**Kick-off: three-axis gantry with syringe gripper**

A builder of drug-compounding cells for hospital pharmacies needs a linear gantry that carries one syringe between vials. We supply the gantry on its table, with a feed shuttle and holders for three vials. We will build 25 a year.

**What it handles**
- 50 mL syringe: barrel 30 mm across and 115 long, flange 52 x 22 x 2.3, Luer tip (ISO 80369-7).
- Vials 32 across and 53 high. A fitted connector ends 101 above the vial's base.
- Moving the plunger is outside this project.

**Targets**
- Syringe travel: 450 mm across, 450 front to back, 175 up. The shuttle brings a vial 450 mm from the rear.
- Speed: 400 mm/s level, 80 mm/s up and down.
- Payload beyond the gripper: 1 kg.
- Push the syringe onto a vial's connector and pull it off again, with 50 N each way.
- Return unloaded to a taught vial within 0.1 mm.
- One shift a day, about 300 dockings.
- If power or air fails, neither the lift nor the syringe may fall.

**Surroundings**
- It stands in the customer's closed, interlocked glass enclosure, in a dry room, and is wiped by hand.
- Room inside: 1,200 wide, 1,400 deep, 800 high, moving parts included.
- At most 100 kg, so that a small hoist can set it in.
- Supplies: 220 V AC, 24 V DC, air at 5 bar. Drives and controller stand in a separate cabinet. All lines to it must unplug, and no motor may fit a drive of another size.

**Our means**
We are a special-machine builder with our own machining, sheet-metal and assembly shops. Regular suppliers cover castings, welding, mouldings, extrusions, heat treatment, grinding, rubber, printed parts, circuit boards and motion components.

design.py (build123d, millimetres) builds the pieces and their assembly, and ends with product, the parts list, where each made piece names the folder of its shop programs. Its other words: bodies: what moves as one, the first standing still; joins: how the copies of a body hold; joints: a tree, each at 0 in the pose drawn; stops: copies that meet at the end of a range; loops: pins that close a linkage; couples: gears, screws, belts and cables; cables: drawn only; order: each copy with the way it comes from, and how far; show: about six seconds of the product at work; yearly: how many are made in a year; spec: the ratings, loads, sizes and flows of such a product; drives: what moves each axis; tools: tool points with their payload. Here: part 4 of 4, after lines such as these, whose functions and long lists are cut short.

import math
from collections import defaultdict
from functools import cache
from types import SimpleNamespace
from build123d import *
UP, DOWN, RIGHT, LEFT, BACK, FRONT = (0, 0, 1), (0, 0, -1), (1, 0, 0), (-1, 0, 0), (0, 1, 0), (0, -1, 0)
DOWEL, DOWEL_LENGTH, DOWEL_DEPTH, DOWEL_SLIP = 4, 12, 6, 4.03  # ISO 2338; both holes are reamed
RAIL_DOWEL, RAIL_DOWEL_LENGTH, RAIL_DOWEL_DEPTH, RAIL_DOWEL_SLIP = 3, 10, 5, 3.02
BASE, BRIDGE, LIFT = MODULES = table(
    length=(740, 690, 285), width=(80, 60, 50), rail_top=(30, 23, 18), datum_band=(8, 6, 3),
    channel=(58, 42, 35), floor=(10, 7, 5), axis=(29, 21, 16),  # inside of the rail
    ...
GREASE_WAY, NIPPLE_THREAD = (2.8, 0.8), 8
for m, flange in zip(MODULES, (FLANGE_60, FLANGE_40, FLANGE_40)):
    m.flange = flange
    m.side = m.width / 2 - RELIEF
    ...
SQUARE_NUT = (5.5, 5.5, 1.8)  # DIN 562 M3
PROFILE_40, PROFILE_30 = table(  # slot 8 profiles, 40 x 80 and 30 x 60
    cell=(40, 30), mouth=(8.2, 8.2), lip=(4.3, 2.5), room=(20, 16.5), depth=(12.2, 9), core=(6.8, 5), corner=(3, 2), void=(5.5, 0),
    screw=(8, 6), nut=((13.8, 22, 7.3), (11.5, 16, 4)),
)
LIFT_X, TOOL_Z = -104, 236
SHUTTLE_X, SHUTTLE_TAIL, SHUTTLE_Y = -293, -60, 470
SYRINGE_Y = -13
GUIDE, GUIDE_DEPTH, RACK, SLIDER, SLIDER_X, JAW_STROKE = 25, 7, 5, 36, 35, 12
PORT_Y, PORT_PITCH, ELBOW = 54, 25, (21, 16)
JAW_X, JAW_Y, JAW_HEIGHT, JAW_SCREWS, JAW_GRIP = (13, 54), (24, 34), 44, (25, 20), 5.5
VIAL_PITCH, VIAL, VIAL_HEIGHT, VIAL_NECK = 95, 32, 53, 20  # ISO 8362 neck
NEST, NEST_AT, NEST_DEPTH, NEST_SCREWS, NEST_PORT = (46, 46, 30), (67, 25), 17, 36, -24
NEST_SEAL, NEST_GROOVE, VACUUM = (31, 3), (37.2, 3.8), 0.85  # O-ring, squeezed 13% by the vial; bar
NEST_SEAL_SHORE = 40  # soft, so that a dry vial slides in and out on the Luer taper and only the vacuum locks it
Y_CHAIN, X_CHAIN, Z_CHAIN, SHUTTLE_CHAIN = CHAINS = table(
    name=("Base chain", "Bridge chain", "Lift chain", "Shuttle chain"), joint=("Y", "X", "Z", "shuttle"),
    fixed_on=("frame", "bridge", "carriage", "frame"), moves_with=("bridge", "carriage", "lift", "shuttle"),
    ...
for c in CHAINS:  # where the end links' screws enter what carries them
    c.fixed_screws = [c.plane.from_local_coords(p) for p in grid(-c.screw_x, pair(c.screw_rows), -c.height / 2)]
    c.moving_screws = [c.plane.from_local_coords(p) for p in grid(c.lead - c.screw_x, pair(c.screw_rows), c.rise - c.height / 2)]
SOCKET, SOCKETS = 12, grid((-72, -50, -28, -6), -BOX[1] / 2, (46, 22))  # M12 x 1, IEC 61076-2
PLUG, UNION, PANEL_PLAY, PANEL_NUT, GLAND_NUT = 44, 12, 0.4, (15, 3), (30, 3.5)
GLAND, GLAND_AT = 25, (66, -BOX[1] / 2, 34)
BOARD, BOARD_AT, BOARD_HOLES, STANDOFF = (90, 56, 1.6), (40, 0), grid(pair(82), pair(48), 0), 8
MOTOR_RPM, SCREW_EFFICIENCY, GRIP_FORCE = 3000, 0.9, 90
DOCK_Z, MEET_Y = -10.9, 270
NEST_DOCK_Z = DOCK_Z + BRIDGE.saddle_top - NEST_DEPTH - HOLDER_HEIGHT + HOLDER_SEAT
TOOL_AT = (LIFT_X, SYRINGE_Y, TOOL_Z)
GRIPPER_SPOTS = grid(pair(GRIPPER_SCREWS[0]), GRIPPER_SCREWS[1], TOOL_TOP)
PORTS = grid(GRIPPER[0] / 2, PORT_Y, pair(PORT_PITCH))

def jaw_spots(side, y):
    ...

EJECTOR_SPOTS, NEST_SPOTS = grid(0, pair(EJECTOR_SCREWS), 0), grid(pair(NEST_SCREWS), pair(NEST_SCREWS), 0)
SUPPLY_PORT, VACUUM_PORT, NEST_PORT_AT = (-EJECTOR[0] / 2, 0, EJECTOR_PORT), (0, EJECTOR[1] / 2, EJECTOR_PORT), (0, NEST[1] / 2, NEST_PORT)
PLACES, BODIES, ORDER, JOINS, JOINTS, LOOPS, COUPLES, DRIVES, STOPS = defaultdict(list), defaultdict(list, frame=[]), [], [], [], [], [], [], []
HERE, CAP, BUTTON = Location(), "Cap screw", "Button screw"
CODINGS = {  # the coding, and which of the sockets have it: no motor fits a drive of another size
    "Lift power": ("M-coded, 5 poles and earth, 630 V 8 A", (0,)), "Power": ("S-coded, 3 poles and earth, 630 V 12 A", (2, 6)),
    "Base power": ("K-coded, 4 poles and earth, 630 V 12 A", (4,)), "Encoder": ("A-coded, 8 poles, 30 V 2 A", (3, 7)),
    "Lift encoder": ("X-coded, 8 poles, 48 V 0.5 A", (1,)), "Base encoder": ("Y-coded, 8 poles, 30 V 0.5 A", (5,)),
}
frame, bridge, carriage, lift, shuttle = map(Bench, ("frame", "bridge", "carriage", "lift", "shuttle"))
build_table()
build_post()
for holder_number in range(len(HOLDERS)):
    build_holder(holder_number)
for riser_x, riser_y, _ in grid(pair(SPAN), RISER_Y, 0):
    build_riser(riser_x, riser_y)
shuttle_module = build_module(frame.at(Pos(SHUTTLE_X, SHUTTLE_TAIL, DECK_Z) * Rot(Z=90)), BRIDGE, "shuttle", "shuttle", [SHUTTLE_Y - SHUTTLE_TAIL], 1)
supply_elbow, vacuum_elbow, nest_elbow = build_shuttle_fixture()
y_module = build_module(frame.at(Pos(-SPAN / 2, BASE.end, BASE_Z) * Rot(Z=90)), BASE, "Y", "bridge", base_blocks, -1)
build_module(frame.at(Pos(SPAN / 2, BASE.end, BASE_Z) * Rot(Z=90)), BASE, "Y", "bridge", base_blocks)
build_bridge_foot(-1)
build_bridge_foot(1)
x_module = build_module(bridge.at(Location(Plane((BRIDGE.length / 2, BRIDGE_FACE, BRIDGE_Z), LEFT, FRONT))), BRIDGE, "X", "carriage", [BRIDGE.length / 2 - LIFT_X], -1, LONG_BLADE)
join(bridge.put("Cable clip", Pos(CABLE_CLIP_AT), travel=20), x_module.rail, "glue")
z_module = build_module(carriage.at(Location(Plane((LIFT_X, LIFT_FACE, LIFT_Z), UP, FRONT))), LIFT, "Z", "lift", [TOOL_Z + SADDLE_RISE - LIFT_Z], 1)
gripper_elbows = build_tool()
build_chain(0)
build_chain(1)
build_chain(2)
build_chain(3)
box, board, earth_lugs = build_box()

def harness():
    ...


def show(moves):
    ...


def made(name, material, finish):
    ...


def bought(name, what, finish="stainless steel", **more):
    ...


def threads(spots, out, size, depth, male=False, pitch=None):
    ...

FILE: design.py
def pieces():
    plate, profile, sheet = "aluminium 6061-T6", "aluminium 6063-T6", "aluminium 5052-H32"
    bright, black = "anodised aluminium", "black anodised"
    listed = made("Deck", "phenolic laminate", "white plastic") | made("Sensor board", "FR4", "green plastic") | made("Sensor bracket", "steel DC01", "blackened steel")
    for name in ("Table beam", "Riser", "Riser gusset", "Post", "Post gusset", "Deck bearer"):
        listed |= made(name, profile, bright)
    for name in ("Riser plate", "Vial holder", "Holder pin", "Shuttle plate", "Shuttle nest", *(f"{hand} {what}" for hand in ("Left", "Right") for what in ("foot plate", "upright", "jaw", "flange seat", "flange lid"))):
        listed |= made(name, plate, bright)
    for name in ("Module seat", "Cross plate", "Chain arm", "Tool plate", "Tool shelf", "Motor adapter 60", "Motor adapter 40"):
        listed |= made(name, plate, black)
    for name in ("Base tray", "Bridge tray", "Tube bracket"):
        listed |= made(name, sheet, black)
    for name in ("Connector box", "Box lid"):
        listed |= made(name, sheet, bright)
    for name in ("Short flag", "Long flag", "Shuttle bracket"):
        listed |= made(name, "stainless steel 304", "stainless steel")
    listed |= made("Guide cover", profile, black) | made("Carriage bracket", "mild steel S235", "blackened steel")
    for m in MODULES:
        for what, material, finish in (
            ("Rail", "bearing steel 100Cr6", "blackened steel"), ("Block", "case-hardening steel 16MnCr5", "blackened steel"), ("Return cap", "acetal (POM)", "#3c9a3c plastic"),
            ("Wiper", "rubber NBR", "#b02a22 rubber"), ("Saddle", plate, black), ("End plate", plate, black), ("Motor housing", plate, black), ("Retainer", "steel C45", "blackened steel"),
            ("Spacer", "steel C45", "blackened steel"), ("Buffer", "TPU", "black rubber"), ("Cover", profile, black), ("Sensor rail", profile, bright),
            ("Nut ring", "steel C45", "blackened steel"), ("Seal plate", "stainless steel 304", "stainless steel"),
        ):
            listed |= made(f"{what} {m.width}", material, finish)
        screw = f"ball screw {m.screw} x {m.lead}, class C5, {m.length} long, ends machined, with cylindrical nut"
        listed |= bought(f"Ball screw {m.width}", screw, "chrome", material="hardened shaft steel", threads=threads([(m.length + m.bearing_wall + m.lock[2] + 2, 0, 0)], RIGHT, m.fixed[0], m.lock[2] + 4, True, m.lock[0]))
        listed |= bought(f"Ball nut {m.width}", screw, "steel", material="bearing steel 100Cr6")
        listed |= bought(f"Ball set {m.width}", f"{m.ball_count} loose hardened balls of {m.track}, ISO 3290 grade 10, sorted in gauges of 0.002", "chrome", material="bearing steel 100Cr6")
        listed |= bought(f"Locknut M{m.fixed[0]}", f"bearing lock nut M{m.fixed[0]} x {m.lock[0]}, with set screw and brass pad", "blackened steel",
                         material="steel C45", threads=threads([(0, 0, 0)], DOWN, m.fixed[0], m.lock[2], False, m.lock[0]))
        listed |= bought(f"Circlip {m.tail[0]}", f"circlip DIN 471 for a shaft of {m.tail[0]}", "steel", material="spring steel", flexible=True)
        listed |= bought(f"Coupling {m.width}", f"disc coupling {m.coupling[0]} x {m.coupling[1]} with clamp hubs, bores {m.journal} and {m.flange.shaft}", "aluminium", material="aluminium 7075-T6")
        for ring in ("inner", "outer"):
            listed |= bought(f"Bearing {m.fixed_type} {ring} ring", f"angular contact ball bearing {m.fixed_type}, {' x '.join(map(str, m.fixed))}", "steel", material="bearing steel 100Cr6")
            listed |= bought(f"Bearing {m.tail_type} {ring} ring", f"BEARING {m.tail_type}", "chrome")
        motor = f"AC servo motor 220 V {m.watts} W, {m.torque} N m, {MOTOR_RPM} rpm, flange {m.flange.side}, 17-bit encoder" + ", 24 V spring brake" * m.brake
        for part, finish, share in (("Motor", "black paint", 0.75), ("Motor flange", "aluminium", 0.05), ("Motor shaft", "steel", 0.2)):
            listed |= bought(f"{part} {m.watts} W", motor, finish, grams=share * m.motor_grams)
    for c in CHAINS:
        for what in ("link", "fixed end", "moving end"):
            listed |= bought(f"{c.name} {what}", f"energy chain {c.width} x {c.height}, pitch {c.pitch}, {c.links} links with end brackets", "black plastic", material="PA6-GF30")
    standards = {CAP: "ISO4762", BUTTON: "ISO7380", "Set screw": "ISO4026"}
    end_screws = [f"{CAP} M{m.end_screw}x{m.end_length}" for m in MODULES]
    for name in PLACES:
        kind, _, size = name.rpartition(" ")
        if kind in standards:
            listed |= bought(name, f"{standards[kind]} {size}", "blackened steel" if name in end_screws else "stainless steel")
    shank = threads([(0, 0, 0)], UP, SOCKET, 10, True, 1)
    for kind, (coding, _) in CODINGS.items():
        listed |= bought(f"{kind} inlet", f"screened panel inlet M12, male, {coding}", "nickel", grams=14, threads=shank)
        listed |= bought(f"{kind} socket", f"screened panel socket M12, female, {coding}", "nickel", grams=14, threads=shank + threads([(0, 0, 14)], UP, SOCKET, 8, False, 1))
        listed |= bought(f"{kind} plug", f"screened cable plug M12, male, {coding}", "black plastic", grams=16, threads=threads([(0, 0, 6)], DOWN, SOCKET, 8.5, True, 1))
    for name, what, p in (("Slot nut M8", "slot nut", PROFILE_40), ("Earth nut", "toothed earthing slot nut", PROFILE_40), ("Slot nut M6", "slot nut", PROFILE_30)):
        top = p.lip if p.screw > 6 else 1
        listed |= bought(name, f"{what} 8, M{p.screw}", "zinc steel", material="steel C45", threads=threads([(0, 0, -top)], UP, p.screw, p.lip + p.nut[2] - top))
    gripper = f"pneumatic parallel gripper, twin cylinder of bore 16 with rack and pinion, stroke {2 * (JAW_X[0] + JAW_STROKE)}, {GRIP_FORCE} N a jaw at 5 bar"
    sensor = "slotted photo sensor 24 V 15 mA, NPN, with lamp"
    return listed | (
        bought("Nut M3", "ISO4032 M3") | bought("Stop nut M3", "ISO10511 M3") | bought("Stop nut M4", "ISO10511 M4") | bought("Dowel", f"ISO2338 {DOWEL}x{DOWEL_LENGTH}")
        | bought("Rail dowel", f"ISO2338 {RAIL_DOWEL}x{RAIL_DOWEL_LENGTH}")
        | bought("Square nut M3", "square nut DIN 562 M3", material="stainless steel 304", threads=threads([(0, 0, 0)], UP, 3, SQUARE_NUT[2]))
        | bought("Grease nipple", "funnel-type grease nipple M3", "brass", material="brass C360", threads=threads([(0, 0, 0)], UP, 3, NIPPLE_THREAD, True))
        | bought("Post cap", "profile end cap 30 x 60", "dark grey plastic", material="PA6")
        | bought("Limit sensor", sensor, "black plastic", grams=4) | bought("Sensor lamp", sensor, "#ff2020 plastic", grams=0.1)
        | bought("Gripper body", gripper, "aluminium", grams=620, threads=threads(GRIPPER_SPOTS, UP, 5, 12) + threads(PORTS, RIGHT, 5, 6))
        | bought("Gripper slider", gripper, grams=90, threads=threads(jaw_spots(1, JAW_Y[1]), FRONT, 4, 8))
        | bought("Jaw switch", "magnetic cylinder sensor 24 V 10 mA, with clip for a groove of 4", "black plastic", grams=2)
        | bought("Elbow", "push-in elbow fitting M5, tube 4", "light grey plastic", grams=6, threads=threads([(0, 0, 0)], UP, 5, 4, True))
        | bought("Syringe barrel", "barrel of a 50 mL syringe, Luer tip", "clear", material="PP", prop=True)
        | bought("Syringe piston", "stopper of a 50 mL syringe", "dark grey rubber", material="rubber", prop=True)
        | bought("Syringe plunger", "plunger rod of a 50 mL syringe", "white plastic", material="PP", prop=True)
        | bought("Vial", f"injection vial {VIAL} x {VIAL_HEIGHT}", "clear", material="glass", grams=18, prop=True)
        | bought("Vial spike", "vented vial adapter 20", "white plastic", material="ABS", prop=True)
        | bought("Luer valve", "needle-free Luer connector", "#2f5fe0 plastic", material="PC", prop=True)
        | bought("Sensor inlet", "screened panel inlet M12, male, A-coded, 12 poles, for the 24 V supply and the signals, 1.5 A", "nickel", grams=14, threads=shank)
        | bought("Toothed washer", "serrated washer DIN 6798 A for M4", material="stainless steel 304")
        | bought("Earth inlet", "single-pole earth panel pin 6, stem M4, for a plug that locks and that only a tool opens", "nickel", material="brass C360", threads=threads([(0, 0, 0)], UP, 4, 10, True))
        | bought("Cable clip", "self-adhesive cable clip", "black plastic", material="PA6")
        | bought("Nest seal", f"ORING {NEST_SEAL[0]}x{NEST_SEAL[1]}", "black rubber", material=f"rubber NBR, {NEST_SEAL_SHORE} Shore A")
        | bought("Ejector", f"vacuum ejector with silencer and release pulse, {VACUUM} bar of vacuum at 5 bar, ports M5", "aluminium", grams=190,
                 threads=threads([SUPPLY_PORT], LEFT, 5, 6) + threads([VACUUM_PORT], BACK, 5, 6) + threads(EJECTOR_SPOTS, DOWN, 5, 9))
        | bought("Bulkhead", "push-in bulkhead union M12, tube 4", "nickel", grams=14, threads=threads([(0, 0, 0)], UP, SOCKET, 14, True, 1))
        | bought("Cable gland", "cable gland M25 x 1.5, with a slit insert for nine leads", "black plastic", material="PA6", threads=threads([(0, 0, 0)], UP, GLAND, 8, True, 1.5))
        | bought("Gland nut", "panel nut M25 x 1.5", "nickel", material="brass C360", threads=threads([(0, 0, 0)], DOWN, GLAND, GLAND_NUT[1], False, 1.5))
        | bought("Panel nut", "panel nut M12 x 1", "nickel", material="brass C360", threads=threads([(0, 0, 0)], DOWN, SOCKET, PANEL_NUT[1], False, 1))
        | bought("Earth lug M4", "ring terminal M4 for 2.5 mm2", "nickel", material="copper") | bought("Earth lug M8", "ring terminal M8 for 2.5 mm2", "nickel", material="copper")
        | bought("Standoff", f"hexagon spacer M3 x {STANDOFF}, male and female", "brass", material="brass C360", threads=threads([(0, 0, 0)], UP, 3, 6, True) + threads([(0, 0, STANDOFF)], UP, 3, 6))
    )


product = {
    "name": "Three-axis linear gantry with syringe gripper",
    "yearly": 25,
    "pieces": pieces(),
    "bodies": dict(BODIES),
    "joins": JOINS,
    "joints": JOINTS,
    "stops": STOPS,
    "loops": LOOPS,
    "couples": COUPLES,
    "drives": DRIVES,
    # A ball of 3.97 bears 1450 N on a flank of its arch. So the lift's block bears 165 N m: work asks 15, rated thrust at the syringe 82.
    # Drive Z's torque limit is set to its rated torque, and to a third of it while it docks.
    # The bridge's block bears 410 N m of roll and 175 of yaw: Z's rated thrust asks 106, X's peak thrust 124.
    "tools": [{"on": "Gripper body-1", "at": TOOL_AT, "payload_kg": 1}],
    # The cabinet under the table holds the controller, four servo drives, the safety relay, the 24 V supply and the valves.
    # Each of its cables and tubes has an inlet of its own in the rear wall of the connector box, where these cables end: motor power in the upper row, encoders in the lower.
    # 220 V AC, 6 A, from the mains through a 6 A breaker and the contactor to the drives; each motor has a power and an encoder cable with M12 plugs:
    #   Z motor 50 W, 0.9 A (2.7 peak), drive Z: sockets 1 and 2       X motor 100 W, 0.9 A (2.7 peak), drive X: sockets 3 and 4
    #   Y motor 200 W, 1.7 A (5.1 peak), drive Y: sockets 5 and 6      shuttle motor 100 W, 0.9 A (2.7 peak), its drive: sockets 7 and 8
    # 5 V DC, 0.2 A, from each drive to its encoder, in the encoder cable.
    # 24 V DC, 2 A, from the cabinet's supply: the Z brake (0.3 A) from drive Z's brake output, in two cores of the Z power cable;
    #   the sensor board (J10, fused at 0.5 A), which feeds eight limit sensors (J1 to J8) and the jaw switch (J9) and hands their signals to the controller.
    # Earth: the cabinet's 2.5 mm2 on the box's earth inlet, by a plug that locks and that only a tool opens; the lid's wire on the upper stud, the table's on the lower; each motor and its module through a core of the power cable.
    # Air, 5 bar, behind a soft-start exhaust valve: a 5/3 valve that vents in its middle works the gripper through bulkheads 1 and 2, a 3/2 valve feeds the shuttle's ejector through bulkhead 3.
    # The gantry runs only inside its glazed cabinet, which is its guard and is left out. The stop button and door switches open the safety relay, which drops the contactor,
    #   lets the Z brake shut and takes the 24 V off all valves: the air is dumped, the jaws go slack, and the syringe hangs by its flange in their slots, but only until they drift open: the gripper still needs its closing springs.
    "cables": harness(),
    "order": ORDER,
    # The holders only park vials: a docked one is carried on the Luer taper, and comes off it in the nest.
    "show": show([
        ({"Z": 40}, 0.7), ({"X": SHUTTLE_X + NEST_AT[0] - LIFT_X, "Y": MEET_Y, "shuttle": SYRINGE_Y + MEET_Y - SHUTTLE_Y - NEST_AT[1]}, 1.1), ({"Z": NEST_DOCK_Z}, 0.5), ({"Z": 100}, 1.4),
        ({"X": VIAL_PITCH, "Y": 0, "Z": 15, "shuttle": 0}, 1.5), ({"Z": DOCK_Z}, 0.5), ({"grip": JAW_STROKE}, 0.5),
    ]),
    "spec": {
        "grams": 83000,
        "loads": [{"on": f"{hand} flange {what}-1", "newtons": 25, "way": way} for what, way in (("lid", UP), ("seat", DOWN)) for hand in ("Left", "Right")],  # docking, drawing off
        # The nest's air stands this much under the room's, not over it
        "flows": [{"of": "air", "bar": VACUUM, "in": nest_elbow.point((-NEST_PORT - NEST_DEPTH - 2, 0, -NEST[1] / 2)), "out": nest_elbow.point((ELBOW[1] / 2, 0, ELBOW[0])), "bore": 2}],
    },
}
